We supply complete drive axes to a large machine builder, who reopens our prices every year. For the next series we need an AC servo motor of 750 W, 60,000 a year.

1. Rating: 2.39 N m continuous at 3000 rpm, 8.36 N m peak for 3 s, top speed 6000 rpm, either direction without end. No brake.
2. It runs from our existing drive: three phases, 200 V, 4.7 A rms continuous, 16.9 A rms for 3 s. The drive reads position as 1,048,576 counts a turn over an RS-485 pair, and supplies 5 V at up to 200 mA.
3. Mounting: 80 mm square flange, four 7 mm holes on a 90 mm circle, pilot 70 h7 and 3 mm high. A straight key must reach the M6 bolts from behind.
4. Shaft: 19 h6, 40 mm long, key 6 x 6 x 22, M6 thread 10 mm deep in the end.
5. Shaft runout 0.02 mm; flange square to the shaft, and pilot concentric with it, within 0.04 mm.
6. Shaft load: 392 N sideways at 35 mm from the flange face, with 147 N of thrust either way. Bearing life 15,000 h at 3000 rpm.
7. At most 130 mm behind the flange face, within an 82 mm square. Cable exits may stand 16 mm out on one side. At most 3 kg.
8. Air up to 40 °C with oil mist. IP65, apart from the shaft opening. All outer metal earthed.
9. Two cable tails, at least 250 mm long, leaving toward the shaft end: a four-way power plug of 6.35 mm pitch, earth included, and a latching six-way signal plug of IEEE 1394 form.
10. This is a middle-priced product. Cost counts in every piece, but a field failure costs us more.

The maker should be a motor works with presses, winding, machining, grinding, balancing and electronics assembly, and with suppliers for castings, forgings, sections, mouldings, rubber, sintered parts, sheet metal, springs and surface treatment.

**Design reasoning**

**What the drive and the flange leave me**

The drive fixes the current, so the motor must make 2.39/4.7 = 0.51 N m per ampere. It also fixes the voltage: at 6000 rpm the back EMF must stay below 200 V between lines. That leaves a narrow band of turns. The flange fixes 80 mm square, and the bolt circle takes the corners. I run a channel along each corner of the body, which leaves flats 51.6 wide. A 10 mm M6 head and its key then pass.

Inside that section a round stator of 76 mm fits, with about 2 mm of frame at the flats.

**Poles, teeth and winding**

Twelve slots and eight poles would be the plain choice, but their winding factor is 0.866. Twelve slots with ten poles give 0.933, so 8% more torque from the same copper, and a finer cogging period of 6 degrees. I split the magnets into two rows set 3 degrees apart, half that period.

A one-piece stator would need slot mouths wide enough for a winding needle. I make the teeth a separate star instead, open outward. Coils are wound on twelve equal bobbins and slid on, and then a yoke ring slides over dovetails on the teeth. Copper fill is modest: 66 wires x 0.442 / 82.7 mm² = 35%. The gain is fast winding on open bobbins and a nearly smooth bore, because 0.4 mm webs join the teeth. The price is a glued joint with 0.03 mm of play in the flux path.

The stack is 128 sheets of 0.35 mm, 44.8 long. With four coils of 33 turns in series, and a gap field that I estimate at 0.97 T, the EMF per 1000 rpm is √1.5 x 2 x 132 x 0.933 x 0.97 x 0.0448 x 0.0233 x 104.7 = 32 V. Torque at 4.7 A is √3 x 32/104.7 x 4.7 = 2.49 N m. At 16.9 A the iron begins to saturate, and I estimate 8.5 N m. At 6000 rpm the EMF is 192 V, which leaves almost nothing to drive current. Two turns fewer a coil would bring that to 180 V, but the torque at 4.7 A to 2.34 N m, so top speed is for light load.

A phase has 15.9 m of 0.75 wire, or 0.62 ohm cold. Rated copper loss is 3 x 4.7² x 0.62 = 41 W cold, and about 54 W with the copper at 100 °C, at 10.6 A/mm². Varnish alone leaves air round the coils at that density, so I pot the stator in heat-conducting epoxy that lies on the frame at both ends. A burnt winding can then not be repaired.

The magnets are bonded arcs, 3.2 thick, on a laminated core, under a 0.2 mm stainless sleeve. At 6000 rpm the 126 g of magnets pull 0.126 x 628² x 0.021 / 2π = 166 N in the sleeve, over 47.8 x 0.2 mm: 17 MPa, where 304 yields at about 205. It holds them even if the glue lets go. The air gap is 0.5 mm.

**Bearings, with an encoder behind them**

Bearing centres lie 12 and 86 mm behind the flange face. The side load puts 392 x 121/74 = 641 N on the front bearing and 392 x 47/74 = 249 N on the rear. A 6204 in front lasts over 40,000 h. The shaft, of C45, sees 18.4 N m there, or 23 MPa on 20 mm.

One bearing must be fixed axially. If it were the front one, shaft and housing would grow apart by about 74 x 11e-6 x 60 = 0.05 mm at the encoder, a quarter of its 0.2 mm gap. So the rear 6202 is fixed, pressed in and wedged by a bevelled ring, and the front one slides. A wave washer behind the seal cover preloads both with about 100 N. With 147 N of push added, the rear bearing's equivalent load is 0.56 x 249 + 1.63 x 247 = 542 N, and its life about 16,500 h.

A pull of 147 N beats the washer, and the rotor then moves forward by the rear bearing's own play, an estimated 0.13 mm. A stiffer washer would stop that but cost about a third of the rear bearing's life. The movement opens the encoder's gap and cannot close it, but whether the axis can bear it stays open with the buyer.

**Keeping the encoder cool and centred**

A magnetic ring of this size, with 1.5 mm poles, gives about 32 periods a turn, and each would have to be split 32,768 times. A glass disc with 2048 lines needs 512 steps, which a controller on the board can do. The disc is centred to 0.003 mm while the rotor turns in its own bearings, and the remaining error is stored.

The winding's heat would reach this glass and its chips through a one-piece aluminium housing. I put a 10 mm ring of PPS-GF40 between frame and rear bracket. It adds a joint: the bearing bores are now aligned through three spigots, each js7 in H7. It also insulates the rear bracket electrically, so a spring pin in bare holes bridges the ring. Another joins front bracket and frame.

**Housing pieces at 60,000 a year**

The frame has one section throughout, so it is extruded 6063-T6, bored and shrunk on the stator with 0.1 mm. A tab on the yoke takes the torque if the fit eases. The brackets and encoder cover have ribs, bosses and pockets, which die-cast A380 gives nearly free; fits, seats, holes and threads are machined afterwards. Pilot and front bearing bore are turned in one chucking. Four M4 x 90 bolts clamp the housing and hold 8 mm of thread in the front bracket. The sheets are stamped; bobbins, end ring and outlets are moulded.

**Cables and sealing**

Both outlets sit on one side and point forward. The power outlet spans frame, end ring and rear bracket, so all three are milled to one flat for its rubber. That rubber also closes round the cable. A clamp crimped on the jacket bears inside the outlet and takes the pull. The phase leads are soldered to a ring-shaped connection board and potted; earth has its own screw in the frame and a leading pin in the plug. The encoder cable uses a bought M10 gland. A nitrile lip seal, 19 x 30 x 5, runs on the shaft with its spring side toward the machine's oil.

**Order of work**

The star is wound, the yoke fitted, the connection board soldered, the frame shrunk on and the stator potted. Brackets and end ring follow, then the balanced rotor from the front and the seal cover. The flange face has kept 0.2 mm of stock, and now gets its last cut: the shaft is held still between its centres, and the bolted housing turns round it on its own bearings. The face comes out square to the shaft, however the spigots sit. A pot holds the power cable and closes the rear, and suction takes the chips. The encoder and the outlets come last. The encoder's leads have a loop, so that the cover can be laid aside before the plug is drawn. A new disc or encoder board needs aligning again, which is a works job.

**Check against the brief**

- Continuous torque: 2.49 N m calculated against 2.39. Peak: 8.5 against 8.36. Both margins are thin, and the drag of seal, bearings and iron has still to be worked out and taken off; to be tested.
- 6000 rpm: 192 V of 200 V, light load only, and with warm magnets. Some 40 K colder, they give 4% more and reach 200 V, so the drive must weaken the field. Whether it can, and the torque wanted there, must be asked of the buyer; to be tested.
- Either way without end, no brake: met, the model has neither stop nor brake.
- Drive current: 4.5 A calculated for 2.39 N m, against 4.7; to be tested. Counts: 2048 x 512 = 1,048,576, but the circuit round the board's controller and line driver is not drawn; that comes first, then the test. Encoder supply: about 100 mA estimated; to be tested.
- Flange, pilot, shaft, key and thread: met, drawn as 80 square with four 7 mm holes on 90, 69.99 x 3, 18.99 x 40, 6 x 6 x 22 and M6 x 10. Key access: met, 5.4 mm from bolt axis to channel wall for a head of 5 mm radius.
- Runout and concentricity: to be tested.
- Squareness: 0.03 mm calculated against 0.04; to be tested. Three spigots can each sit 0.0225 mm off, and 0.068 over 74 mm would make 0.07 on an 80 mm face. The last cut on the motor's own bearings takes that out. What is left is the front bearing's play in its bore, at most 0.027 mm: 0.027/74 x 80 = 0.03. Every motor is measured after the cut, and again if its tie bolts have been loosened. Before release, motors made this way must measure within 0.04 mm.
- Bearing life: not shown at the rear. (7800/542)³ x 10⁶/(3000 x 60) = 16,500 h against 15,000 holds with 100 N from the washer; above about 110 N it misses. The washer's greatest force has to be worked out, and cut if it is higher.
- Length: met, 115 of 130 mm. Section: met, 80.1 of 82 mm over the nameplate. Outlets: met, 14 of 16 mm. Mass: met, under 2.7 kg of 3.
- Winding temperature in 40 °C air: to be tested. There is no sensor in the winding, so the drive must calculate its heat.
- IP65 and earth bonding: to be tested. The encoder cover has no pin, so its rim and the rear bracket's stop under it must both be kept free of paint.
- Cable tails: met, both over 280 mm against 250, with the plugs asked for.
- Cost: not costed; quotes and work times are needed before a price is given.

design.py (build123d, millimetres) builds the pieces and their assembly, and ends with product, the parts list, where each made piece names the folder of its shop programs. Its other words: bodies: what moves as one, the first standing still; joins: how the copies of a body hold; joints: a tree, each at 0 in the pose drawn; flexible: thin and springy; cables: drawn only; order: each copy with the way it comes from, and how far; show: about six seconds of the product at work; part_of: the larger machine; in_place: wound, tied or threaded where it sits; yearly: how many are made in a year; spec: the ratings, loads, sizes and flows of such a product; drives: what moves each axis; tolerances: datums, sizes and fits that matter, by piece. Part 1 of 3:

FILE: design.py
"""AC servo motor, 750 W, 200 V, 80 mm flange: 12 slots, 10 poles, 20-bit optical encoder, two pigtails.

Pieces are built in the motor's own frame: z runs back from the flange face along the shaft,
+x is the side of the cable outlets, +y the side of the nameplate.
"""

import math
from functools import cache

from build123d import *


# ---- Mounting face: 80 mm servo flange, pilot 70 h7, shaft 19 h6, key DIN 6885 B 6 x 6
BODY = 80
HALF = BODY / 2
FLANGE_T, FLANGE_R = 8, 7
MOUNT_PCD, MOUNT_D = 90, 7
PILOT_D, PILOT_H = 70, 3
SHAFT_D, SHAFT_OUT = 19, 40
KEY_W, KEY_L, KEYWAY_DEPTH, KEY_ANGLE = 6, 22, 3.5, 70
KEYWAY_W = KEY_W - 0.03  # 6 P9, which grips an h9 key
END_THREAD, END_THREAD_L = 6, 10
WASHER_SEAT = (12.5, 2)  # behind each mounting hole, for a washer ISO 7089 M6

# ---- Fits and shop allowances, on the diameter where round
H6 = 0.01  # off the output shaft and the pilot
SPIGOT_PLAY = 0.04  # seal cover and encoder carrier
BEARING_TIGHT, BEARING_PLAY = 0.01, 0.01  # tight on the shaft (k5) and in the rear bracket, sliding in the front bracket
BEARING_SEAT_BAND = [-0.01, 0.006]  # on the bores as drawn: 47 H6 in front, 35 M6 behind
SHRINK_TIGHT = 0.1  # frame on stator; 0.04 is left at the 90 C of rated duty
# The three spigots that set the bearings in line are H7 / js7 in their seats, as these stand once the stator is in
SEAT_GROWTH = (0.06, 0.03)  # the shrink fit widens the frame's front and rear seat
PRESS_TIGHT = 0.06  # rotor core and balance rings on their knurl
DOWEL_TIGHT = 0.04  # the spring pins close in their holes
STOCK = 0.5  # on cast faces that are machined
LEAD_IN = 0.5
DRAFT, CORE_DRAFT, MOULD_DRAFT = 1, 2.2, 0.6
PITCH = {2: 0.4, 2.5: 0.45, 3: 0.5, 4: 0.7, 6: 1}  # ISO metric coarse
CLEARANCE = {2: 2.4, 2.5: 2.9, 3: 3.4, 4: 4.5}  # ISO 273 medium

# ---- Body: seams from the flange face, and the channels along the corners
FRAME_Z, RING_Z, REAR_Z, REAR_FACE, BODY_L = 22, 77.5, 87.5, 94.5, 115
FLAT, CHANNEL_R, EDGE_R = 25.8, 7, 1  # half the width of a flat
TIE_AT, TIE_D = (35.5, 22), 4
TIE_L = 90
DOWEL_AT, DOWEL_D, DOWEL_L, DOWEL_IN = (-35.5, 22), 3, 20, 6
POWER_SEAT_X, POWER_SEAT_W, POWER_SEAT_Z, POWER_SEAT_R = 39.7, 29, 63, 6  # one milled flat over frame, end ring and rear bracket
EARTH_AT, EARTH_D, EARTH_L, LUG_T = (POWER_SEAT_X, 3.2, 74.3), 3, 4, 0.8  # under the power outlet

# ---- Bearings (bore, outside, width, inner ring's shoulder, outer ring's shoulder) and their rings
FRONT_BEARING, FRONT_BEARING_Z = (20, 47, 14, 28.6, 40), 5  # 6204-2RZ
REAR_BEARING, REAR_BEARING_Z = (15, 35, 11, 21.4, 29.5), 80.5  # 6202-2RZ/C3
REAR_SEAT = REAR_BEARING_Z + REAR_BEARING[2]
# A bevelled ring wedges the rear bearing's outer ring against its shoulder. A pull of 147 N then moves the rotor only by that
# bearing's own play, about 0.13; a spring strong enough to stop this would take a third off the bearing's life.
BORE_RING_D, BORE_RING_W, BORE_RING_T, BORE_RING_BEVEL, BEVEL_W = 36.4, 3.4, 1.5, 15, 1.1  # as fitted on a bearing of full width
BORE_GROOVE_D, BORE_GROOVE_Z = 37.8, REAR_BEARING_Z + 0.2  # the ring sits half way in, and wedges further on a narrower bearing
SHAFT_RING = (14.3, 1.1, 1)  # DIN 471 15
WAVE_D, WAVE_T, WAVES, WAVE_GAP, WAVE_PRESS = (40.5, 46.5), 0.5, 4, 1.5, 0.15

# ---- Front bracket and seal cover
RECESS_D, RECESS_Z = 60.4, 1.5
FRONT_FLOOR, FRONT_WALL, FRONT_HUB_D = 4, 2, 53
FRONT_SPIGOT_BORE, FRONT_SPIGOT_W, FRONT_SPIGOT_L = 71.8, 18, 3.5  # four arcs
BOSS_R, WELL_D, WELL_Z, TIE_THREAD = 4.2, 5.2, 12.5, 9.2  # cored bosses of the tie bolts and the dowel
FRONT_HUB_Z = FRONT_BEARING_Z + FRONT_BEARING[2]
RIB_T, RIBS = 2, 6
SEAL_RIM_D, SEAL_RIM_Z, SEAL_BOSS_D, SEAL_HOLE_D = 59.6, -0.5, 46, 20.4  # the boss lies flush with the pilot
SEAL_STEP_D, SEAL_STEP = 27, 0.2
SEAL_PCD, SEAL_SCREW_D = 53, 3
SEAL_SCREW_L, SEAL_THREAD = 8, 7
MARK_R, MARK_D = 20, 2  # spot that tells the cover's top
OIL_SEAL_D, OIL_SEAL_W, OIL_SEAL_TIGHT, LIP_TIGHT = 30, 5, 0.25, 0.8  # DIN 3760 19 x 30 x 5 in an H8 seat
SEAL_BACK = FRONT_BEARING_Z - WAVE_GAP

# ---- Stator: a star of twelve teeth, dovetailed into a yoke ring
SLOTS, SHEET, SHEETS, CORE_Z = 12, 0.35, 128, 26
CORE_L = SHEETS * SHEET
CORE_END, CORE_MID = CORE_Z + CORE_L, CORE_Z + CORE_L / 2
STATOR_D, STATOR_BORE = 76, 47
TAB_W, TAB_H, TAB_TURN, TAB_PLAY = 3, 1.2, 60, 0.3  # keys the yoke to the frame
TOOTH_W, SHOE_X, YOKE_X = 6.4, 24.6, 33.6
DOVETAIL_NECK, DOVETAIL_H, DOVETAIL_R, DOVETAIL_PLAY = 5.4, 1.2, 0.2, 0.03  # the play is off every face of the star, and is bonded
BRIDGE_T, BRIDGE_W = 0.4, 2  # webs that hold the star together
FIRST_TOOTH = 180 / SLOTS
BOBBIN_WALL, BOBBIN_END, BOBBIN_R = 0.8, 1.2, 1.5
BOBBIN_PLAY = (0.05, 0.2, 0.6, 0.25)  # at the shoe, on the tooth's width, on the stack (built to 44.8 +-0.2), and at the yoke
BOBBIN_Z = CORE_MID - BOBBIN_PLAY[2] / 2
INNER_CHEEK, OUTER_CHEEK = (13.3, 53), (17.1, 57.2)
FILM_T, FILM_L = 0.25, 53  # slot insulation
LINER_W, SEPARATOR_W = 4.8, 9  # the way from a coil to the yoke is 3 long, and to the next coil 2
SLOT_FLOOR = YOKE_X / math.cos(math.radians(FIRST_TOOTH))
WIRE_D, TURNS = 0.75, 33  # 32 V between lines per 1000 rpm, 0.62 ohm a phase
COIL_BUILD = (2.45, 4.3)  # at the inner and the outer cheek: layers of 8, 8, 8, 6 and 3 turns
PIN_D, PIN_TIGHT, PIN_X, PIN_PITCH, PIN_IN, PIN_L = 1, 0.01, 33.75, 2.4, 4, 8.5  # start and finish of a coil, and a key pin between
PIN_BLOCK_X, PIN_BLOCK_W, WRAP_H, KEY_TOOTH = 35, 7.4, 1.6, 1
BOARD_T = 1.6
STAR_BOARD_D, STAR_BOARD_BORE, PIN_HOLE = 70.6, 49, 1.3
STAR_BOARD_Z = BOBBIN_Z + OUTER_CHEEK[1] / 2 + WRAP_H
LEAD_D, SIGNAL_D = 1.7, 0.9  # 0.75 mm2 and 0.14 mm2
PHASE_X, PHASE_PITCH, PHASE_HOLE = 26.8, 4.8, 1.6  # where the pigtail's cores are soldered in
POTTING_D, POTTING_GAP, POTTING_COVER = 71.2, 0.3, 2.4  # clear of front bracket and end ring, and over the board

# ---- Rotor: two rows of ten magnets, half a cogging period apart
POLES, ROTOR_D, ROTOR_SEAT_D = 10, 46, 22
SKEW = 180 / math.lcm(SLOTS, POLES)
SLEEVE_T, MAGNET_T, MAGNET_EDGE, GLUE = 0.2, 3.2, 2.8, 0.03  # warm, 2.5 N m at 4.7 A and 8.5 N m at 16.9 A
SLEEVE_BOND = 0.1  # a side, over magnets that are ground to +-0.05
ROTOR_CORE_R = ROTOR_D / 2 - SLEEVE_T - SLEEVE_BOND - MAGNET_T
CORE_KEY_W, CORE_KEY_DEPTH, CORE_KEY_PLAY = 2.5, 1.2, 0.04  # a tooth of each pack runs in a slot of the shaft
ROTOR_RIB_W, ROTOR_RIB_H, BALANCE_T = 0.8, 0.6, 1.5
COLLAR_D, SHOULDER_D, STUB_D, STUB_END = 26, 19.5, 8, 100
SEAT_END = CORE_END + BALANCE_T + 1.2
JOURNAL_END = 95

# ---- Frame, end ring and rear bracket
FRAME_STEP_D, RING_BORE, SPIGOT_L = 74, 71.2, 2.5
RING_WALL, WINDOW_W, WINDOW_Z = 1.6, 19, 84.8
REAR_HUB_D, REAR_HUB_Z, REAR_ROOM_D, REAR_FLOOR, REAR_HOLE_D = 42, 76.5, 66, 91, 30
REGISTER_D, REGISTER_BORE, REGISTER_H = 62.2, 56, 2  # centres cover and carrier

# ---- Encoder
HUB_D, HUB_Z, HUB_FLANGE_D, HUB_FLANGE_T, HUB_TOP, HUB_SCREW = 12, 95.5, 21, 1.8, 102, (3, 8)
HUB_SHIM = (6, 3.05, 0.3)  # DIN 988, picked from 0.1 to 0.5 to set the mask's gap
DISC_D, DISC_T, DISC_Z, TRACK_R = 36, 1, 100.5, 15.5  # 2048 lines
DISC_PLAY, DISC_LAND_D, DISC_BED = 0.5, 16, 0.1  # room to centre the disc, and a bed of elastic glue round its land
SENSOR, MASK_T, MASK_GAP = (5, 5, 0.9), 0.6, 0.2  # diffraction leaves 97% of the signal, and 94% at a gap of 0.3
ENCODER_BOARD_Z = DISC_Z + DISC_T + MASK_GAP + MASK_T + SENSOR[2]
ENCODER_BOARD_D, ENCODER_BOARD_BORE, BOARD_HOLE = 55, 9, 2.7
CARRIER_T, CARRIER_GAP, CUP_PLAY, CARRIER_PILOT_L = 4, 8, 0.3, 2.2
POST_R, POST_D, POST_THREAD, CARRIER_TURN = 24.5, 5.5, 5.3, 25
ENCODER_SCREW_D, CARRIER_SCREW_L, BOARD_SCREW_L, CARRIER_THREAD = 2.5, 8, 6, 5
CUP_D, CUP_WALL, CUP_BORE, CUP_TOP, CUP_FLANGE_D, CUP_FLANGE_T = 41.4, 1.5, 19, 102.5, 43.6, 1.2
LED_D, LED_H, LED_Z = 4.6, 4, 95.3
FLEX_W, FLEX_T, FLEX_R, FLEX_LOOP = 5, 0.3, 26.6, (32, 98.6)
STRIP_SOCKET_X, STRIP_SOCKET, STRIP_IN, STRIP_PRESS = -25.9, (5.4, 9.9, 2.6), 3.5, 0.15  # TE 84952-4, from its mouth; the slider bends its contacts
SOCKET_AT, SOCKET_SIZE, SIGNAL_PITCH = (18, -10), (4.05, 9.5, 3.75), 1.25  # JST GH, 5 ways
CONTROLLER_AT, CONTROLLER, DRIVER_AT, DRIVER = (0, 15), (7, 7, 0.9), (0, -16), (3, 3, 0.9)  # the small parts round them are left out

# ---- Encoder cover
GASKET_T, GASKET_GAP = 1, 0.75  # free and squeezed: 17 to 32% for sheet of +-0.1
COVER_Z = REAR_FACE + GASKET_GAP
STOP_D = 64.6  # step of the rear bracket on which the cover's screws draw it
COVER_WALL, COVER_ROOF, COVER_BAY = 3, 2.5, 29.6
LOBE_AT, LOBE_R, LOBE_TURN = 31.5, 4.2, 41
COVER_SCREW_AT, COVER_SCREW_D = (30, -21), 3
COVER_SCREW_L, COVER_THREAD = 20, 4.8
TIE_CORE_AT, SCREW_CORE_AT = (34.9, 21.4), (35.7, -19.5)  # cored pockets in the corners
POCKET_W, POCKET_Z = 8, 110.5
TIE_NOTCH_R, TIE_NOTCH_Z = 4.3, 100.3
SEAT_X, LEAD_SLOT = 39.3, (10, 7)  # milled seat of the encoder outlet, and the way for its plug

# ---- Outlets
POWER_W, POWER_Z, POWER_L, POWER_H = 27, 67.5, 26, 13
SNOUT_R, SNOUT_L, CHANNEL_W = 5.6, 3.5, 8.4
POWER_CABLE_D, ENCODER_CABLE_D, CABLE_X = 6.6, 6, 47.3
OUTLET_WALL, OUTLET_GAP, GROMMET_SQUEEZE, BUSH_BORE = 1.8, 1.3, 0.4, 6
CLAMP_BORE, CLAMP_T, CLAMP_L, CLAMP_EARS = 6.1, 0.6, 6, (11.8, 2.6)  # as closed on the jacket
POWER_SCREW_D, POWER_SCREW_IN = 2.5, 3
POWER_SCREW_L, POWER_THREAD = 14, 6
LEDGE_X = (51.2, 48.8)  # under the front and the rear screws
POWER_SCREWS = [(ledge, side * (POWER_W / 2 - POWER_SCREW_IN), z) for ledge, z in zip(LEDGE_X, (POWER_Z + POWER_SCREW_IN, POWER_Z + POWER_L - POWER_SCREW_IN)) for side in (1, -1)]
SIGNAL_W, SIGNAL_L, SIGNAL_H, SIGNAL_Y, SIGNAL_Z = 20.5, 17, 14, -13.8, 96.5
EAR_W, EAR_X, SIGNAL_GAP, SIGNAL_GASKET_T = 5, 46.5, OUTLET_GAP, OUTLET_GAP + GROMMET_SQUEEZE
SIGNAL_SCREW_D, SIGNAL_SCREW_L, SIGNAL_SCREW_IN, SIGNAL_THREAD = 2, 10, 2.6, 3.7
SIGNAL_EDGES = (SIGNAL_Y - SIGNAL_W / 2, SIGNAL_Y + SIGNAL_W / 2 + EAR_W)
SIGNAL_SCREWS = [(EAR_X, SIGNAL_EDGES[1] - SIGNAL_SCREW_IN, SIGNAL_Z + SIGNAL_SCREW_IN), (EAR_X, SIGNAL_EDGES[1] - SIGNAL_SCREW_IN, SIGNAL_Z + SIGNAL_L - SIGNAL_SCREW_IN), (EAR_X, SIGNAL_EDGES[0] + SIGNAL_SCREW_IN, SIGNAL_Z + SIGNAL_L - SIGNAL_SCREW_IN)]
GLAND_Y, GLAND_D, GLAND_L, GLAND_THREAD, GLAND_THREAD_L = -20.3, 13, 13, 10, 6  # M10 x 1
GLAND_PITCH, GLAND_TAP_L = 1, GLAND_THREAD_L + 2.2  # tapped straight into the cored hole
LEAD_Z = ENCODER_BOARD_Z + BOARD_T + 2

# ---- Labels, left blank
LABEL_T, PLATE_SIZE, PLATE_Z, STICKER_D, STICKER_Z = 0.1, (24, 38), 54.5, 10, 104.5

POWER_PLUG_AT, POWER_PLUG_SIZE, POWER_PITCH = (126, 49.5, 57), (13, 27.7, 8.2), 6.35
ENCODER_PLUG_AT, ENCODER_PLUG_SIZE, NOSE = (81.6, -26.2, 29.5), (33, 18.5, 12), (12, 10.6, 5.8)
SLEEVE_AT, SLEEVE_WAY, SLEEVE_L, SLEEVE_D = (87.5, -5.5, 17), (14, 16.5, -1), 20.5, 8


# ================================================================ sketches and features that pieces share


def slope(degrees):
    return math.tan(math.radians(degrees))


def polar(radius, degrees):
    return radius * math.cos(math.radians(degrees)), radius * math.sin(math.radians(degrees))


def around(points, count, first=0):
    """The points, repeated count times round the axis."""
    return [tuple(Vector(*p[:2]).rotate(Axis.Z, first + k * 360 / count))[:2] + tuple(p[2:]) for k in range(count) for p in points]


def across(x):
    """The plane at x, seen from the outlet side: its u is the motor's y, its v the motor's z."""
    return Plane.YZ.offset(x)


def profile(points, plane=Plane.XZ):
    """A closed outline through points; a third number rounds that corner."""
    turning = sum(a[0] * b[1] - a[1] * b[0] for a, b in zip(points, [*points[1:], points[0]]))
    with BuildSketch(plane) as sketch:
        Polygon(*[p[:2] for p in points[::1 if turning > 0 else -1]], align=None)
        for p in points:
            if len(p) > 2:
                fillet(sketch.vertices().sort_by_distance((p[0], p[1], 0))[0], p[2])
    return sketch.sketch


def body_corners(inset=0.0):
    """The body's section: a square with a channel along each corner."""
    half, flat, edge = HALF - inset, FLAT - inset, max(EDGE_R - inset, 0.6)
    return around([(half, flat, edge), (flat, flat, CHANNEL_R + inset), (flat, half, edge)], 4)


def body_section(z, inset=0.0):
    return profile(body_corners(inset), Plane.XY.offset(z))


def drill_depth(d, thread):
    return thread + 1.7 * PITCH[d]


def hole_mouth(r, sink, well):
    """A countersink; under a cast funnel, well deep, the hole goes straight on."""
    return [(0, well), (r, well)] if well else [(0, 0), (r + sink, 0), (r, -sink)]


def tapped_hole(d, thread, well=0):
    """A blind tapped hole, from z = 0 downward."""
    r, core, deep = d / 2, (d - PITCH[d]) / 2, drill_depth(d, thread)
    with BuildPart() as hole:
        revolve(profile([*hole_mouth(r, 0.15, well), (r, -thread), (core, -thread), (core, -deep), (0, -deep - core * slope(20))]), Axis.Z)
    return hole.part


def dowel_hole(deep, well=0):
    """A drilled blind hole for a spring pin, from z = 0 downward."""
    r = DOWEL_D / 2
    with BuildPart() as hole:
        revolve(profile([*hole_mouth(r, 0.3, well), (r, -deep), (0, -deep - r * slope(20))]), Axis.Z)
    return hole.part


def power_seat():
    """What is milled off the outlet side, so that the power grommet lies on one flat."""
    with BuildPart() as cut:
        with BuildSketch(across(POWER_SEAT_X)):
            with Locations((0, POWER_SEAT_Z)):
                RectangleRounded(POWER_SEAT_W, BODY_L - POWER_SEAT_Z, POWER_SEAT_R, align=(Align.CENTER, Align.MIN))
        extrude(amount=1)
    return cut.part


def facing(point, way):
    """A place on a face whose outward normal is way."""
    return Location(Plane(origin=point, z_dir=way))


FORWARD, BACKWARD, OUTWARD = (0, 0, -1), (0, 0, 1), (1, 0, 0)
TIE_BOLTS = around([TIE_AT], 4)
COVER_SCREWS = around([COVER_SCREW_AT], 4)
SEAL_SCREWS = around([(SEAL_PCD / 2, 0)], 3)
MOUNT_HOLES = around([(MOUNT_PCD / 2, 0)], 4, 45)
POSTS = around([(POST_R, 0)], 3)
CARRIER_SCREWS = around([(POST_R, 0)], 3, CARRIER_TURN)
TERMINALS = around([(PIN_X, -PIN_PITCH), (PIN_X, PIN_PITCH)], SLOTS, FIRST_TOOTH)
KEY_PIN = polar(PIN_X, FIRST_TOOTH + KEY_TOOTH * 360 / SLOTS)
PHASE_PADS = [(PHASE_X, k * PHASE_PITCH) for k in (1, 0, -1)]  # U, V, W
PHASE_Z = STAR_BOARD_Z + BOARD_T + LEAD_D / 2
PHASE_BENDS = [(CABLE_X - 3 * LEAD_D, y / 2) for _, y in PHASE_PADS]


# ================================================================ housing

FRONT_SPIGOT_R = (STATOR_D - SHRINK_TIGHT + SEAT_GROWTH[0]) / 2
FRONT_SPIGOT_END = FRAME_Z + FRONT_SPIGOT_L
FRONT_BORE_R = (FRONT_BEARING[1] + BEARING_PLAY) / 2
# Turned faces of the front bracket as (radius, z), in the order in which the tool meets them
FRONT_PILOT = [(PILOT_D / 2 - LEAD_IN, -PILOT_H), ((PILOT_D - H6) / 2, LEAD_IN - PILOT_H), ((PILOT_D - H6) / 2, 0)]
FRONT_BORE = [(RECESS_D / 2 + 0.3, -PILOT_H), (RECESS_D / 2, 0.3 - PILOT_H), (RECESS_D / 2, RECESS_Z), (FRONT_BORE_R + 0.3, RECESS_Z), (FRONT_BORE_R, RECESS_Z + LEAD_IN), (FRONT_BORE_R, FRONT_HUB_Z + 1)]
FRONT_SPIGOT = [(FRONT_SPIGOT_R - LEAD_IN, FRONT_SPIGOT_END), (FRONT_SPIGOT_R, FRONT_SPIGOT_END - LEAD_IN), (FRONT_SPIGOT_R, FRAME_Z)]


FRONT_BOSSES = [*TIE_BOLTS, DOWEL_AT]
FRONT_DOWEL_Z = FRAME_Z + DOWEL_IN - DOWEL_L


@cache
def front_room():
    """What the die leaves hollow between the wall and the bearing's hub."""
    back, deep, lean = FRAME_Z + STOCK, FRAME_Z + STOCK - FRONT_FLOOR, slope(CORE_DRAFT)
    half, flat = HALF - FRONT_WALL - 0.4, FLAT - FRONT_WALL
    with BuildPart() as room:
        extrude(profile(around([(half, flat, 2), (flat, flat, CHANNEL_R + FRONT_WALL), (flat, half, 2)], 4), Plane.XY.offset(back)), -deep, taper=CORE_DRAFT)
        fillet(room.edges().group_by(Axis.Z)[0], 1)
        with Locations(*[(*p, FRONT_FLOOR) for p in FRONT_BOSSES]):
            Cone(BOSS_R + lean * deep, BOSS_R, deep, align=(Align.CENTER, Align.CENTER, Align.MIN), mode=Mode.SUBTRACT)
    return room.part


@cache
def front_casting():
    back, end, inside, hub = FRAME_Z + STOCK, FRONT_SPIGOT_END + STOCK, FRONT_SPIGOT_BORE / 2, FRONT_HUB_D / 2
    lean, bore, waist = slope(CORE_DRAFT), FRONT_BORE_R - 0.4, (RECESS_Z + FRONT_HUB_Z) / 2
    with BuildPart() as spigots:
        revolve(profile([(inside - lean * (end - FRONT_FLOOR), FRONT_FLOOR), (HALF - 1, FRONT_FLOOR), (HALF - 1, back), (FRONT_SPIGOT_R + STOCK + 0.2, back), (FRONT_SPIGOT_R + STOCK, end), (inside, end)]), Axis.Z)
        with BuildSketch(Plane.XY.offset(end)):
            with PolarLocations(inside, 4):
                Rectangle(12, FRONT_SPIGOT_W)
        extrude(amount=FRONT_FLOOR - end, taper=-CORE_DRAFT, mode=Mode.INTERSECT)
    with BuildPart() as casting:
        with BuildSketch(Plane.XY.offset(-STOCK)):
            RectangleRounded(BODY, BODY, FLANGE_R)
        extrude(amount=FLANGE_T + STOCK, taper=DRAFT)
        extrude(profile(around([(HALF, FLAT + 0.4, EDGE_R + 0.4), (FLAT + 0.4, FLAT + 0.4, CHANNEL_R - 0.4), (FLAT + 0.4, HALF, EDGE_R + 0.4)], 4), Plane.XY.offset(-STOCK)), back + STOCK, taper=DRAFT)
        add(front_room(), mode=Mode.SUBTRACT)
        add(spigots.part)
        # Pilot, and the bearing's hub
        revolve(profile([(0, -PILOT_H - STOCK), (PILOT_D / 2 + STOCK, -PILOT_H - STOCK), (PILOT_D / 2 + STOCK + 0.2, -STOCK), (hub + 3, FRONT_FLOOR), (hub + lean * (FRONT_HUB_Z - FRONT_FLOOR), FRONT_FLOOR, 1.5), (hub, FRONT_HUB_Z, 0.8), (0, FRONT_HUB_Z)]), Axis.Z)
        # Ribs, and bosses for the seal cover's screws
        with BuildSketch(Plane.XY.offset(FRONT_FLOOR - 0.5)):
            with PolarLocations(hub - 1, RIBS):
                Rectangle(HALF - hub, RIB_T + 1, align=(Align.MIN, Align.CENTER))
        extrude(amount=FRONT_HUB_Z - FRONT_FLOOR - 1.5, taper=CORE_DRAFT)
        with Locations(*[(*p, FRONT_FLOOR - 0.5) for p in SEAL_SCREWS]):
            Cone(3.4, 3.1, SEAL_THREAD + 1, align=(Align.CENTER, Align.CENTER, Align.MIN))
        # Recess and bearing bore
        revolve(profile([(0, -PILOT_H - STOCK), (RECESS_D / 2 - 0.4, -PILOT_H - STOCK), (RECESS_D / 2 - 0.8, RECESS_Z - STOCK, 0.8), (bore, RECESS_Z - STOCK), (bore - 0.4, waist), (bore, FRONT_HUB_Z), (0, FRONT_HUB_Z)]), Axis.Z, mode=Mode.SUBTRACT)
        # Cored leads: the mounting holes, and a well with a stepped pin in each boss
        with Locations(*[(*p, -STOCK) for p in MOUNT_HOLES]):
            Cone(MOUNT_D / 2 - 0.5, MOUNT_D / 2 - 0.1, FLANGE_T + STOCK, align=(Align.CENTER, Align.CENTER, Align.MIN), mode=Mode.SUBTRACT)
        pin = revolve(profile([(0, FRONT_FLOOR), (1.1, FRONT_FLOOR), (1.4, WELL_Z), (WELL_D / 2 - 0.35, WELL_Z + 1), (WELL_D / 2, back), (0, back)]), Axis.Z, mode=Mode.PRIVATE)
        with Locations(*FRONT_BOSSES):
            add(pin, mode=Mode.SUBTRACT)
    return casting.part


def make_front_bracket():
    with BuildPart() as bracket:
        add(front_casting())
        revolve(profile([(BODY, -PILOT_H - 1), (0, -PILOT_H - 1), (0, FRONT_BORE[-1][1]), *FRONT_BORE[::-1], *FRONT_PILOT, (BODY, 0)]), Axis.Z, mode=Mode.SUBTRACT)
        revolve(profile([(BODY, FRONT_SPIGOT_END + 1), (0, FRONT_SPIGOT_END + 1), (0, FRONT_SPIGOT_END), *FRONT_SPIGOT, (BODY, FRAME_Z)]), Axis.Z, mode=Mode.SUBTRACT)
        with Locations(*[facing((*p, 0), FORWARD) for p in MOUNT_HOLES]):
            CounterSinkHole(MOUNT_D / 2, MOUNT_D / 2 + 0.4, FLANGE_T + 1, 90)
        with Locations(*[(*p, FLANGE_T) for p in MOUNT_HOLES]):
            Cylinder(WASHER_SEAT[0] / 2, WASHER_SEAT[1], align=(Align.CENTER, Align.CENTER, Align.MIN), mode=Mode.SUBTRACT)
        with Locations(*[facing((*p, RECESS_Z), FORWARD) for p in SEAL_SCREWS]):
            add(tapped_hole(SEAL_SCREW_D, SEAL_THREAD), mode=Mode.SUBTRACT)
        with Locations(*[(*p, WELL_Z) for p in TIE_BOLTS]):
            add(tapped_hole(TIE_D, TIE_THREAD, 1), mode=Mode.SUBTRACT)
        with Locations((*DOWEL_AT, WELL_Z)):
            add(dowel_hole(WELL_Z - FRONT_DOWEL_Z + 0.5, 1), mode=Mode.SUBTRACT)
    return bracket.part


STATOR_SEAT_R = (STATOR_D - SHRINK_TIGHT) / 2
FRAME_BORE = [(STATOR_SEAT_R + 0.3, FRAME_Z), (STATOR_SEAT_R, FRAME_Z + LEAD_IN), (STATOR_SEAT_R, CORE_END), (FRAME_STEP_D / 2, CORE_END), (FRAME_STEP_D / 2, RING_Z - 0.3), (FRAME_STEP_D / 2 + 0.3, RING_Z)]
EARTH_THREAD = EARTH_L - LUG_T + 3 * PITCH[EARTH_D]


def stator_tab(play=0.0):
    """The yoke's tab; with play, its groove in the frame."""
    with BuildSketch() as tab:
        with PolarLocations(STATOR_D / 2 + TAB_H + play, 1, TAB_TURN):
            RectangleRounded(4, TAB_W + play, 0.5, align=(Align.MAX, Align.CENTER))
    return tab.sketch


def make_frame():
    with BuildPart() as frame:
        extrude(body_section(FRAME_Z), RING_Z - FRAME_Z)
        extrude(stator_tab(TAB_PLAY), RING_Z, mode=Mode.SUBTRACT)
        revolve(profile([(0, FRAME_Z), *FRAME_BORE, (0, RING_Z)]), Axis.Z, mode=Mode.SUBTRACT)
        with Locations(*[(*p, RING_Z) for p in TIE_BOLTS]):
            Hole(CLEARANCE[TIE_D] / 2)
        with Locations((*DOWEL_AT, RING_Z), facing((*DOWEL_AT, FRAME_Z), FORWARD)):
            add(dowel_hole(DOWEL_IN), mode=Mode.SUBTRACT)
        add(power_seat(), mode=Mode.SUBTRACT)
        # Three holes go through the wall, and end on the potted stator, which shuts them
        with Locations(facing(EARTH_AT, OUTWARD)):
            add(tapped_hole(EARTH_D, EARTH_THREAD), mode=Mode.SUBTRACT)
        with Locations(*[facing((POWER_SEAT_X, y, z), OUTWARD) for _, y, z in POWER_SCREWS[:2]]):
            add(tapped_hole(POWER_SCREW_D, POWER_THREAD), mode=Mode.SUBTRACT)
    return frame.part


RING_STOCK = 0.3
RING_POCKET = [(HALF - RING_WALL, 10.8, 0.7), (HALF - RING_WALL, FLAT - RING_WALL, 0.8), (29.3, FLAT - RING_WALL, 0.7), (33.6, 18, 20), (36.6, 10.8, 0.7)]
DOWEL_SLOT_W = 3.6  # at its mouth
SLOT_NEAR, SLOT_FAR = DOWEL_AT[1] - DOWEL_SLOT_W / 2, DOWEL_AT[1] + DOWEL_SLOT_W / 2
DOWEL_SLOT = [(HALF - RING_WALL, SLOT_NEAR, 0.8), (HALF - RING_WALL, SLOT_FAR, 0.8), (29.6, SLOT_FAR, 0.7), (32.2, SLOT_NEAR, 0.7)]
SHORT_POCKET = [RING_POCKET[0], (HALF - RING_WALL, SLOT_NEAR - RING_WALL, 0.8), (33.4, SLOT_NEAR - RING_WALL, 0.7), RING_POCKET[-1]]
RING_SPIGOT_R = (FRAME_STEP_D + SEAT_GROWTH[1]) / 2
RING_SPIGOT = [(RING_SPIGOT_R - 0.3, RING_Z - SPIGOT_L), (RING_SPIGOT_R, RING_Z - SPIGOT_L + 0.3), (RING_SPIGOT_R, RING_Z)]
RING_SEAT = [(RING_BORE / 2 + 0.3, REAR_Z), (RING_BORE / 2, REAR_Z - 0.3), (RING_BORE / 2, RING_Z - SPIGOT_L - 1)]


@cache
def ring_skin():
    with BuildPart() as skin:
        extrude(body_section(RING_Z - RING_STOCK), REAR_Z - RING_Z + 2 * RING_STOCK, taper=MOULD_DRAFT)
    return skin.part


@cache
def ring_moulding():
    front, back, tip, bore = RING_Z - RING_STOCK, REAR_Z + RING_STOCK, RING_Z - SPIGOT_L - RING_STOCK, RING_BORE / 2 - 0.2
    with BuildPart() as ring:
        add(ring_skin())
        revolve(profile([(0, tip), (RING_SPIGOT_R + 0.2, tip), (RING_SPIGOT_R + 0.3, front), (0, front)]), Axis.Z)
        revolve(profile([(0, tip), (bore, tip), (bore - 0.15, back), (0, back)]), Axis.Z, mode=Mode.SUBTRACT)
        # Eight cored pockets: four pass the tie bolts. In one, a rib leaves a slot by which the dowel clocks the ring,
        # so that the ring's share of the power outlet's seat lies level with the rest
        for side in (1, -1):
            for turn in range(0, 360, 90):
                for corners in (DOWEL_SLOT, SHORT_POCKET) if (side, turn) == (-1, 180) else (RING_POCKET,):
                    pocket = around([(x, side * y, r) for x, y, r in corners], 1, turn)
                    extrude(profile(pocket, Plane.XY.offset(front)), back - front, taper=MOULD_DRAFT, mode=Mode.SUBTRACT)
        # Window for the phase leads
        with BuildSketch(Plane.XY.offset(tip)):
            with Locations((HALF, 0)):
                Rectangle(WINDOW_W, WINDOW_W)
        extrude(amount=WINDOW_Z - tip, taper=MOULD_DRAFT, mode=Mode.SUBTRACT)
    return ring.part


def make_end_ring():
    """Resin between frame and rear bracket keeps the winding's heat from the encoder."""
    tip = RING_Z - SPIGOT_L
    with BuildPart() as ring:
        add(ring_moulding())
        revolve(profile([(BODY, tip - 2), (0, tip - 2), (0, tip), *RING_SPIGOT, (BODY, RING_Z)]), Axis.Z, mode=Mode.SUBTRACT)
        revolve(profile([(0, REAR_Z + 1), (BODY, REAR_Z + 1), (BODY, REAR_Z), *RING_SEAT, (0, tip - 1)]), Axis.Z, mode=Mode.SUBTRACT)
        add(power_seat(), mode=Mode.SUBTRACT)
    return ring.part


REAR_SPIGOT_R, REAR_BORE_R = RING_BORE / 2, (REAR_BEARING[1] - BEARING_TIGHT) / 2
REGISTER_Z, REAR_DOWEL_DEPTH = REAR_FACE + REGISTER_H, RING_Z - DOWEL_IN + DOWEL_L + 0.5 - REAR_Z
REAR_SPIGOT = [(REAR_SPIGOT_R - LEAD_IN, REAR_Z - SPIGOT_L), (REAR_SPIGOT_R, REAR_Z - SPIGOT_L + LEAD_IN), (REAR_SPIGOT_R, REAR_Z)]
REAR_BORE = [(REAR_BORE_R + LEAD_IN, REAR_HUB_Z), (REAR_BORE_R, REAR_HUB_Z + LEAD_IN), (REAR_BORE_R, REAR_SEAT), (REAR_HOLE_D / 2, REAR_SEAT), (REAR_HOLE_D / 2, REAR_FACE + 1)]
REGISTER_OUTSIDE = [(REGISTER_D / 2 - LEAD_IN, REGISTER_Z), (REGISTER_D / 2, REGISTER_Z - LEAD_IN), (REGISTER_D / 2, COVER_Z), (STOP_D / 2, COVER_Z), (STOP_D / 2, REAR_FACE)]
REGISTER_INSIDE = [(REGISTER_BORE / 2 + LEAD_IN, REGISTER_Z), (REGISTER_BORE / 2, REGISTER_Z - LEAD_IN), (REGISTER_BORE / 2, REAR_FACE), (REAR_HOLE_D / 2 - 1, REAR_FACE)]


def bevel(r):
    """The z of the bore ring's bevel, and of its groove's flank, at the radius r."""
    return REAR_BEARING_Z - BORE_RING_T + (r - BORE_RING_D / 2 + BEVEL_W) * slope(BORE_RING_BEVEL)


BORE_GROOVE = [(r, bevel(r)) for r in (REAR_BORE_R - 0.5, BORE_GROOVE_D / 2)]


@cache
def rear_casting():
    front, back, top, tip, nose = REAR_Z - STOCK, REAR_FACE + STOCK, REGISTER_Z + STOCK, REAR_Z - SPIGOT_L - STOCK, REAR_HUB_Z - STOCK
    lean, hub, room, bore, hole = slope(CORE_DRAFT), REAR_HUB_D / 2, REAR_ROOM_D / 2, REAR_BORE_R - 0.3, REAR_HOLE_D / 2 - STOCK
    with BuildPart() as casting:
        extrude(body_section(front), back - front, taper=DRAFT)
        revolve(profile([(0, nose), (hub - 0.4, nose), (hub, tip), (REAR_SPIGOT_R + STOCK, tip), (REAR_SPIGOT_R + STOCK + 0.2, front), (STOP_D / 2 + STOCK, back), (REGISTER_D / 2 + STOCK, top),
                         (REGISTER_BORE / 2 - STOCK, top), (REGISTER_BORE / 2 - STOCK - 0.2, back), (0, back)]), Axis.Z)
        # Bearing bore, and the room round its hub
        revolve(profile([(0, nose), (bore, nose), (bore - lean * (REAR_SEAT - nose), REAR_SEAT - STOCK, 0.8), (hole - 0.3, REAR_SEAT - STOCK), (hole, back), (0, back)]), Axis.Z, mode=Mode.SUBTRACT)
        revolve(profile([(hub, tip), (hub + 0.4, REAR_FLOOR, 1.2), (room - 0.4, REAR_FLOOR, 1.2), (room, tip)]), Axis.Z, mode=Mode.SUBTRACT)
        # Ribs, and bosses for the carrier's screws
        with BuildSketch(Plane.XY.offset(REAR_FLOOR + 0.5)):
            with PolarLocations((hub + room) / 2, RIBS, CARRIER_TURN):
                Rectangle(room - hub + 3, RIB_T + 0.6)
        extrude(amount=REAR_Z - REAR_FLOOR - 1.5, taper=3)
        with Locations(*[(*p, REAR_FLOOR + 0.5) for p in CARRIER_SCREWS]):
            Cone(4.2, 4.5, REAR_FLOOR - REAR_Z + 2, align=(Align.CENTER, Align.CENTER, Align.MAX))
    return casting.part


def make_rear_bracket():
    nose, tip, step = REAR_HUB_Z - 1, REAR_Z - SPIGOT_L, REAR_ROOM_D / 2 - 2
    with BuildPart() as bracket:
        add(rear_casting())
        revolve(profile([(BODY, nose), (0, nose), (0, REAR_BORE[-1][1]), *REAR_BORE[::-1], (step, REAR_HUB_Z), (step, tip), *REAR_SPIGOT, (BODY, REAR_Z)]), Axis.Z, mode=Mode.SUBTRACT)
        revolve(profile([(BODY, REGISTER_Z + 1), (0, REGISTER_Z + 1), (0, REAR_FACE), *REGISTER_INSIDE[-2::-1], *REGISTER_OUTSIDE, (BODY, REAR_FACE)]), Axis.Z, mode=Mode.SUBTRACT)
        revolve(profile([*BORE_GROOVE, *[(r, BORE_GROOVE_Z) for r, _ in BORE_GROOVE[::-1]]]), Axis.Z, mode=Mode.SUBTRACT)
        with Locations(*[(*p, REAR_FACE) for p in TIE_BOLTS]):
            Hole(CLEARANCE[TIE_D] / 2)
        with Locations(*[(*p, REAR_FACE) for p in COVER_SCREWS]):
            add(tapped_hole(COVER_SCREW_D, COVER_THREAD), mode=Mode.SUBTRACT)
        with Locations(*[(*p, REAR_FACE) for p in CARRIER_SCREWS]):
            add(tapped_hole(ENCODER_SCREW_D, CARRIER_THREAD), mode=Mode.SUBTRACT)
        with Locations(facing((*DOWEL_AT, REAR_Z), FORWARD)):
            add(dowel_hole(REAR_DOWEL_DEPTH), mode=Mode.SUBTRACT)
        add(power_seat(), mode=Mode.SUBTRACT)
        with Locations(*[facing((POWER_SEAT_X, y, z), OUTWARD) for _, y, z in POWER_SCREWS[2:]]):
            add(tapped_hole(POWER_SCREW_D, POWER_THREAD), mode=Mode.SUBTRACT)
    return bracket.part


SEAL_SPIGOT_R, SEAL_SEAT_R, SEAL_FLOOR = (FRONT_BEARING[1] - SPIGOT_PLAY) / 2, OIL_SEAL_D / 2, SEAL_BACK - OIL_SEAL_W
SEAL_COVER_BACK = [(SEAL_SPIGOT_R - 0.3, SEAL_BACK), (SEAL_SPIGOT_R, SEAL_BACK - 0.3), (SEAL_SPIGOT_R, RECESS_Z), (SEAL_RIM_D / 2 - 0.3, RECESS_Z), (SEAL_RIM_D / 2, RECESS_Z - 0.3), (SEAL_RIM_D / 2, SEAL_RIM_Z)]
SEAL_COVER_BORE = [(SEAL_SEAT_R + 0.3, SEAL_BACK), (SEAL_SEAT_R, SEAL_BACK - LEAD_IN), (SEAL_SEAT_R, SEAL_FLOOR), (SEAL_HOLE_D / 2, SEAL_FLOOR), (SEAL_HOLE_D / 2, SEAL_STEP - PILOT_H)]
SEAL_COVER_BOSS = [(SEAL_BOSS_D / 2 - 0.3, -PILOT_H), (SEAL_BOSS_D / 2, 0.3 - PILOT_H), (SEAL_BOSS_D / 2, SEAL_RIM_Z)]
SEAL_COVER_STEP = [(SEAL_STEP_D / 2, -PILOT_H), (SEAL_STEP_D / 2 - SEAL_STEP, SEAL_STEP - PILOT_H)]


def make_seal_cover():
    with BuildPart() as cover:
        revolve(profile([*SEAL_COVER_BACK, *SEAL_COVER_BOSS[::-1], *SEAL_COVER_STEP, *SEAL_COVER_BORE[::-1]]), Axis.Z)
        with Locations(*[facing((*p, SEAL_RIM_Z), FORWARD) for p in SEAL_SCREWS]):
            Hole(CLEARANCE[SEAL_SCREW_D] / 2)
        with Locations((0, MARK_R, -PILOT_H)):
            Cone(MARK_D / 2, 0, MARK_D / 2, align=(Align.CENTER, Align.CENTER, Align.MIN), mode=Mode.SUBTRACT)
    return cover.part


def cover_room(z, inset=0.0):
    """The inside of the cover at its rim: round, with a bay behind each flat and a lobe behind each channel."""
    with BuildSketch(Plane.XY.offset(z)) as room:
        Circle(REGISTER_D / 2 + 0.15)
        RectangleRounded(2 * (HALF - COVER_WALL - inset), COVER_BAY - 2 * inset, 2.5)
        RectangleRounded(COVER_BAY - 2 * inset, 2 * (HALF - COVER_WALL - inset), 2.5)
        with PolarLocations(LOBE_AT, 4, LOBE_TURN):
            Circle(LOBE_R - inset)
        fillet(room.vertices().filter_by(lambda v: abs(math.hypot(v.X, v.Y) - REGISTER_D / 2 - 0.15) < 0.01), 1)
    return room.sketch


def tie_notches(z):
    with BuildSketch(Plane.XY.offset(z)) as notches:
        with PolarLocations(0, 4):
            with Locations((TIE_AT[0] - TIE_NOTCH_R, TIE_AT[1] - TIE_NOTCH_R)):
                RectangleRounded(20, 20, TIE_NOTCH_R, align=Align.MIN)
    return notches.sketch


@cache
def cover_skin():
    rim = COVER_Z - STOCK
    with BuildPart() as skin:
        extrude(body_section(rim), BODY_L - rim, taper=DRAFT)
        fillet(skin.edges().group_by(Axis.Z)[-1], 0.5)
        # Pockets for the cover's screws open into the corner channels
        with BuildSketch(Plane.XY.offset(BODY_L)):
            with PolarLocations(0, 4):
                with Locations((COVER_SCREW_AT[0], COVER_SCREW_AT[1] - POCKET_W / 2)):
                    SlotCenterToCenter(POCKET_W, POCKET_W + 0.4, rotation=90)
        extrude(amount=POCKET_Z - BODY_L, taper=3, mode=Mode.SUBTRACT)
    return skin.part


@cache
def cover_casting():
    rim, deep = COVER_Z - STOCK, BODY_L - COVER_ROOF - COVER_Z + STOCK
    with BuildPart() as room:
        extrude(cover_room(rim), deep, taper=CORE_DRAFT)
        fillet(room.edges().group_by(Axis.Z)[-1], 1)
        # A rib takes two screws of the encoder outlet
        with BuildSketch(Plane.XY.offset(rim + deep)):
            with Locations((HALF - 2, SIGNAL_SCREWS[0][1])):
                SlotOverall(12, 6.6)
        extrude(amount=-deep, taper=CORE_DRAFT, mode=Mode.SUBTRACT)
    with BuildPart() as casting:
        add(cover_skin())
        add(room.part, mode=Mode.SUBTRACT)
        extrude(tie_notches(rim), TIE_NOTCH_Z - rim, taper=3, mode=Mode.SUBTRACT)
        # The corners are cored: over each tie bolt, beside each screw, and the lead of its hole
        with Locations(*[(*p, TIE_NOTCH_Z) for p in around([TIE_CORE_AT], 4)]):
            Cone(3, 2.5, BODY_L - COVER_ROOF - TIE_NOTCH_Z, align=(Align.CENTER, Align.CENTER, Align.MIN), mode=Mode.SUBTRACT)
        with Locations(*[(*p, rim) for p in around([SCREW_CORE_AT], 4)]):
            Cone(2.3, 1.7, POCKET_Z - COVER_ROOF - rim, align=(Align.CENTER, Align.CENTER, Align.MIN), mode=Mode.SUBTRACT)
        with Locations(*[(*p, rim) for p in COVER_SCREWS]):
            Cone(1.65, 1.25, POCKET_Z - rim, align=(Align.CENTER, Align.CENTER, Align.MIN), mode=Mode.SUBTRACT)
    return casting.part


def make_encoder_cover():
    with BuildPart() as cover:
        add(cover_casting())
        split(bisect_by=Plane.XY.offset(COVER_Z))
        with Locations(*[(*p, POCKET_Z) for p in COVER_SCREWS]):
            Hole(CLEARANCE[COVER_SCREW_D] / 2)
        # Seat, lead slot and screw holes of the encoder outlet
        with Locations((SEAT_X, SIGNAL_EDGES[1] + 1, COVER_Z)):
            Box(2, BODY, BODY, align=(Align.MIN, Align.MAX, Align.MIN), mode=Mode.SUBTRACT)
        with BuildSketch(across(SEAT_X)):
            with Locations((SOCKET_AT[1], LEAD_Z)):
                RectangleRounded(*LEAD_SLOT, 2)
        extrude(amount=-7, mode=Mode.SUBTRACT)
        with Locations(*[facing((SEAT_X, y, z), OUTWARD) for _, y, z in SIGNAL_SCREWS]):
            add(tapped_hole(SIGNAL_SCREW_D, SIGNAL_THREAD), mode=Mode.SUBTRACT)
    return cover.part


def make_cover_gasket():
    with BuildPart() as gasket:
        with BuildSketch():
            add(body_section(0))
            add(cover_room(0, 0.4), mode=Mode.SUBTRACT)
            Circle(STOP_D / 2 + 0.3, mode=Mode.SUBTRACT)
            add(tie_notches(0), mode=Mode.SUBTRACT)
            with Locations(*COVER_SCREWS):
                Circle(CLEARANCE[COVER_SCREW_D] / 2, mode=Mode.SUBTRACT)
        extrude(amount=GASKET_T)
    return gasket.part


# ================================================================ stator


def dovetail(play=0.0):
    """A socket of the yoke; with play, the head of a tooth."""
    flare = (TOOTH_W - DOVETAIL_NECK) / 2 / DOVETAIL_H
    side = [(x, DOVETAIL_NECK / 2 + flare * (x - YOKE_X) - play * math.hypot(1, flare)) for x in (YOKE_X - play, YOKE_X + DOVETAIL_H - play)]
    if play:
        side[1] += (DOVETAIL_R,)
    return [(x, -y, *r) for x, y, *r in side] + side[::-1]


def star_corners():
    """Round the star: tooth, dovetail, shoe, and the notch that leaves the web to the next shoe."""
    web, half, shoulder = STATOR_BORE / 2 + BRIDGE_T, BRIDGE_W / 2, YOKE_X - DOVETAIL_PLAY
    mouth = SHOE_X / math.cos(math.radians(FIRST_TOOTH)) - half * slope(FIRST_TOOTH)
    tooth = [(SHOE_X, -TOOTH_W / 2), (shoulder, -TOOTH_W / 2), *dovetail(DOVETAIL_PLAY), (shoulder, TOOTH_W / 2), (SHOE_X, TOOTH_W / 2)]
    notch = around([(mouth, -half), (web, -half), (web, half), (mouth, half)], 1, FIRST_TOOTH)
    return around(tooth + notch, SLOTS, FIRST_TOOTH)


def yoke_corners():
    """Round the yoke's opening: a dovetail, and the flat seat of a slot's liner."""
    half = LINER_W / 2 + 0.1
    mouth = SLOT_FLOOR - half * slope(FIRST_TOOTH)
    seat = around([(mouth, -half), (SLOT_FLOOR, -half), (SLOT_FLOOR, half), (mouth, half)], 1, FIRST_TOOTH)
    return around(dovetail() + seat, SLOTS, FIRST_TOOTH)


def make_tooth_lamination():
    with BuildPart() as lamination:
        with BuildSketch():
            add(profile(star_corners(), Plane.XY))
            Circle(STATOR_BORE / 2, mode=Mode.SUBTRACT)
        extrude(amount=SHEET)
    return lamination.part


def make_yoke_lamination():
    with BuildPart() as lamination:
        with BuildSketch():
            Circle(STATOR_D / 2)
            add(stator_tab())
            Polygon(*yoke_corners(), align=None, mode=Mode.SUBTRACT)
        extrude(amount=SHEET)
    return lamination.part


# Bobbin and coil are built on a tooth that points along +x, about the middle of the bobbin
BOBBIN_X = (SHOE_X + BOBBIN_PLAY[0], YOKE_X - BOBBIN_PLAY[3])
BOBBIN_HOLE = (TOOTH_W + BOBBIN_PLAY[1], CORE_L + BOBBIN_PLAY[2])

BOBBIN_TUBE = (BOBBIN_HOLE[0] + 2 * BOBBIN_WALL + 0.2, BOBBIN_HOLE[1] + 2 * BOBBIN_END)
COIL_X = (BOBBIN_X[0] + BOBBIN_WALL + 0.1, BOBBIN_X[1] - BOBBIN_WALL - 0.1)
CHEEK_END, WINDOW_END = OUTER_CHEEK[1] / 2, BOBBIN_HOLE[1] / 2
PIN_Z = BOBBIN_Z + CHEEK_END - PIN_IN


@cache
def cheeks():
    inner, outer, wide, narrow = BOBBIN_X[0], BOBBIN_X[1], OUTER_CHEEK[0] / 2, INNER_CHEEK[0] / 2
    wall, crown, back = BOBBIN_WALL, BOBBIN_WALL + wide * slope(MOULD_DRAFT), narrow - BOBBIN_WALL * slope(FIRST_TOOTH)
    with BuildPart() as plates:
        extrude(profile([(inner, -back), (inner + wall, -narrow), (inner + crown, 0), (inner + wall, narrow), (inner, back)], Plane.XY), INNER_CHEEK[1] / 2, both=True)
        extrude(profile([(outer, -wide), (outer - wall, -wide), (outer - crown, 0), (outer - wall, wide), (outer, wide)], Plane.XY.offset(-CHEEK_END)), OUTER_CHEEK[1] + WRAP_H)
        # Two ears are left to carry the connection board
        with Locations((outer, 0, CHEEK_END)):
            Box(4 * wall, PIN_BLOCK_W + 1, WRAP_H, align=(Align.CENTER, Align.CENTER, Align.MIN), mode=Mode.SUBTRACT)
        # The pins' block lies on the rear end of the stack, and stops the yoke flush with the star
        extrude(profile([(outer, -PIN_BLOCK_W / 2), (PIN_BLOCK_X, 0.1 - PIN_BLOCK_W / 2, 0.5), (PIN_BLOCK_X, PIN_BLOCK_W / 2 - 0.1, 0.5), (outer, PIN_BLOCK_W / 2)], Plane.XY.offset(WINDOW_END)), CHEEK_END - WINDOW_END)
        # A tapered nose leads the yoke's socket onto the tooth
        for z, width, top in ((-CHEEK_END, DOVETAIL_NECK - 2, YOKE_X), (-WINDOW_END - 0.2, DOVETAIL_NECK - 0.1, YOKE_X + DOVETAIL_H - 0.1)):
            with BuildSketch(Plane.XY.offset(z)):
                with Locations((outer - wall / 2, 0)):
                    Rectangle(top - outer + wall / 2, width, align=(Align.MIN, Align.CENTER))
        loft()
    return plates.part


def make_bobbin():
    with BuildPart() as bobbin:
        add(cheeks())
        with BuildSketch(across(BOBBIN_X[0])):
            RectangleRounded(*BOBBIN_TUBE, BOBBIN_R)
        extrude(amount=BOBBIN_X[1] - BOBBIN_X[0])
        with BuildSketch(across(BOBBIN_X[0])):
            Rectangle(BOBBIN_HOLE[0] + 0.2, BOBBIN_HOLE[1] + 0.2)
        with BuildSketch(across(BOBBIN_X[1])):
            Rectangle(*BOBBIN_HOLE)
        loft(mode=Mode.SUBTRACT)
        with Locations(*[(PIN_X, k * PIN_PITCH, CHEEK_END) for k in (-1, 0, 1)]):
            Hole((PIN_D - PIN_TIGHT) / 2, PIN_IN)
    return bobbin.part


def make_terminal_pin():
    """Pointed at both ends; the knurl of its foot is left out."""
    with BuildPart() as pin:
        revolve(profile([(0, 0), (PIN_D / 4, 0), (PIN_D / 2, LEAD_IN), (PIN_D / 2, PIN_L - LEAD_IN), (PIN_D / 8, PIN_L), (0, PIN_L)]), Axis.Z)
    return pin.part


def film(width):
    with BuildPart() as strip:
        with BuildSketch():
            Rectangle(width, FILM_L)
        extrude(amount=FILM_T)
    return strip.part


def make_slot_liner():
    """Sticks to the yoke behind the gap between two bobbins."""
    return film(LINER_W)


def make_phase_separator():
    """Stands between two coils, from their inner cheeks to the liner."""
    return film(SEPARATOR_W)


def winding(beyond=0.0):
    """The outside of a coil, with its two ends wrapped round their pins."""
    growth = (COIL_BUILD[1] - COIL_BUILD[0]) / (COIL_X[1] - COIL_X[0])
    build, rise, level = COIL_BUILD[1] + growth * beyond, COIL_X[1] - 1, CHEEK_END + WRAP_H / 2
    with BuildPart() as wound:
        with BuildSketch(across(COIL_X[1] + beyond).reverse()):
            RectangleRounded(BOBBIN_TUBE[0] + 2 * build, BOBBIN_TUBE[1] + 2 * build, BOBBIN_R + build)
        extrude(amount=COIL_X[1] - COIL_X[0] + 2 * beyond, taper=math.degrees(math.atan(growth)))
        for side in (1, -1):
            y = side * (PIN_PITCH - WIRE_D)
            with BuildLine(Plane.XZ.offset(-y)) as tail:
                FilletPolyline((rise, CHEEK_END - 2), (rise, level), (PIN_X, level), radius=0.8)
            with BuildSketch(Plane.XY.offset(CHEEK_END - 2)):
                with Locations((rise, y)):
                    Circle(WIRE_D / 2)
            sweep(path=tail.line)
            with Locations((PIN_X, side * PIN_PITCH, level)):
                Cylinder(PIN_D / 2 + WIRE_D, 2 * WIRE_D)
    return wound.part


def make_coil():
    with BuildPart() as coil:
        add(winding())
        with BuildSketch(across(BOBBIN_X[0])):
            RectangleRounded(*BOBBIN_TUBE, BOBBIN_R)
        extrude(amount=BOBBIN_X[1] - BOBBIN_X[0], mode=Mode.SUBTRACT)
        with Locations(*[(PIN_X, y, CHEEK_END + WRAP_H) for y in (-PIN_PITCH, PIN_PITCH)]):
            Hole(PIN_D / 2, WRAP_H)
    return coil.part


def make_potting():
    """Cast under vacuum in the frame, front end up, round a plain mandrel in the stator's bore. The rear cap carries the mandrel
    and a split bush for the three leads."""
    bore, outside, board = STATOR_BORE / 2, POTTING_D / 2, STAR_BOARD_D / 2
    front, step, back = FRONT_HUB_Z + POTTING_GAP, RING_Z - SPIGOT_L - POTTING_GAP, STAR_BOARD_Z + BOARD_T + POTTING_COVER
    with BuildPart() as tooth:
        add(winding(0.3))
        add(cheeks())
    with BuildPart() as potting:
        # Between the arcs of the front bracket's spigot the resin lies on the frame
        revolve(profile([(bore, FRAME_Z + LEAD_IN), (STATOR_SEAT_R, FRAME_Z + LEAD_IN), (STATOR_SEAT_R, CORE_Z), (bore, CORE_Z)]), Axis.Z)
        with BuildSketch(Plane.XY.offset(FRAME_Z)):
            with PolarLocations(HALF, 4):
                Rectangle(HALF / 2, FRONT_SPIGOT_W + 4 * POTTING_GAP)
        extrude(amount=CORE_Z - FRAME_Z, mode=Mode.SUBTRACT)
        revolve(profile([(bore, front), (outside - 0.5, front), (outside, CORE_Z), (bore, CORE_Z)]), Axis.Z)
        revolve(profile([(bore, CORE_END), (FRAME_STEP_D / 2, CORE_END), (FRAME_STEP_D / 2, step), (board, step), (board, STAR_BOARD_Z), (STAR_BOARD_BORE / 2, STAR_BOARD_Z),
                         (STAR_BOARD_BORE / 2, STAR_BOARD_Z + BOARD_T), (board, STAR_BOARD_Z + BOARD_T), (board - 0.1, back), (bore, back)]), Axis.Z)
        with BuildSketch(Plane.XY.offset(CORE_Z)):
            with PolarLocations(bore + BRIDGE_T, SLOTS):
                Rectangle(BOBBIN_X[0] - bore, BRIDGE_W - 0.2, align=(Align.MIN, Align.CENTER))
        extrude(amount=CORE_L)
        for k in range(SLOTS):
            with Locations(Pos(0, 0, BOBBIN_Z) * Rot(0, 0, FIRST_TOOTH + k * 360 / SLOTS)):
                add(tooth.part, mode=Mode.SUBTRACT)
        # The resin between the films and the wires is left out
        with BuildSketch(Plane.XY.offset(BOBBIN_Z)):
            RegularPolygon(YOKE_X - 0.1, SLOTS, major_radius=False)
            RegularPolygon(BOBBIN_X[0] - 0.1, SLOTS, major_radius=False, mode=Mode.SUBTRACT)
            with PolarLocations(SLOT_FLOOR, SLOTS):
                Rectangle(1, LINER_W, align=(Align.MAX, Align.CENTER))
        extrude(amount=FILM_L / 2, both=True, mode=Mode.SUBTRACT)
        with Locations(*[(*p, PIN_Z) for p in (*TERMINALS, KEY_PIN)]):
            Cylinder(PIN_D / 2, PIN_L, align=(Align.CENTER, Align.CENTER, Align.MIN), mode=Mode.SUBTRACT)
        with Locations(*[facing((*pad, PHASE_Z), Vector(bend) - Vector(pad)) for pad, bend in zip(PHASE_PADS, PHASE_BENDS)]):
            Cylinder(LEAD_D / 2 + 0.05, HALF - PHASE_X, align=(Align.CENTER, Align.CENTER, Align.MIN), mode=Mode.SUBTRACT)
        with Locations(*[(*pad, STAR_BOARD_Z + BOARD_T) for pad in PHASE_PADS]):
            Cylinder(PHASE_HOLE, LEAD_D + 0.2, align=(Align.CENTER, Align.CENTER, Align.MIN), mode=Mode.SUBTRACT)
        with Locations(facing(EARTH_AT, OUTWARD)):
            Cylinder(CLEARANCE[EARTH_D] / 2, EARTH_L, align=(Align.CENTER, Align.CENTER, Align.MAX), mode=Mode.SUBTRACT)
    return potting.part


def make_connection_board():
    """Its one odd hole takes the key pin, so that it goes on in one position only."""
    with BuildPart() as board:
        with BuildSketch():
            Circle(STAR_BOARD_D / 2)
            Circle(STAR_BOARD_BORE / 2, mode=Mode.SUBTRACT)
            with Locations(*TERMINALS, KEY_PIN):
                Circle(PIN_HOLE / 2, mode=Mode.SUBTRACT)
            with Locations(*PHASE_PADS):
                Circle(PHASE_HOLE / 2, mode=Mode.SUBTRACT)
        extrude(amount=BOARD_T)
    return board.part


LATCH_W, LATCH_H, LATCH_T, RAMP_L = 3, 0.5, 0.6, 1.4


def latch_ramp(mouth, top, y=0):
    """The ramp on a socket, behind which its plug's latch drops."""
    return profile([(mouth, top), (mouth - RAMP_L, top + LATCH_H), (mouth - RAMP_L, top)], Plane.XZ.offset(-y))


def latch_arm(mouth, top, length, drop, y=0):
    """A plug's latch: rooted length in front of the socket's mouth, hooked behind the ramp."""
    hook, under, root = mouth - RAMP_L - 0.05, top + LATCH_H + 0.05, mouth + length
    return profile([(root, top - drop), (root, under + LATCH_T), (hook - 1.3, under + LATCH_T), (hook - 1.3, under), (hook - 0.3, top + 0.05), (hook, top + 0.05), (hook, under), (root - 1, under), (root - 1, top - drop)], Plane.XZ.offset(-y))


LUG_L = 8.5


def make_earth_lug():
    with BuildPart() as lug:
        with BuildSketch():
            Circle(2.75)
            Rectangle(3, LUG_L / 2 + 0.5, align=(Align.CENTER, Align.MIN))
            Circle(1.6, mode=Mode.SUBTRACT)
        extrude(amount=LUG_T)
        with BuildSketch(Plane.XZ.offset(-LUG_L / 2)):
            with Locations((0, 1.6)):
                Circle(1.6)
                Circle(0.9, mode=Mode.SUBTRACT)
        extrude(amount=-LUG_L / 2)
    return lug.part
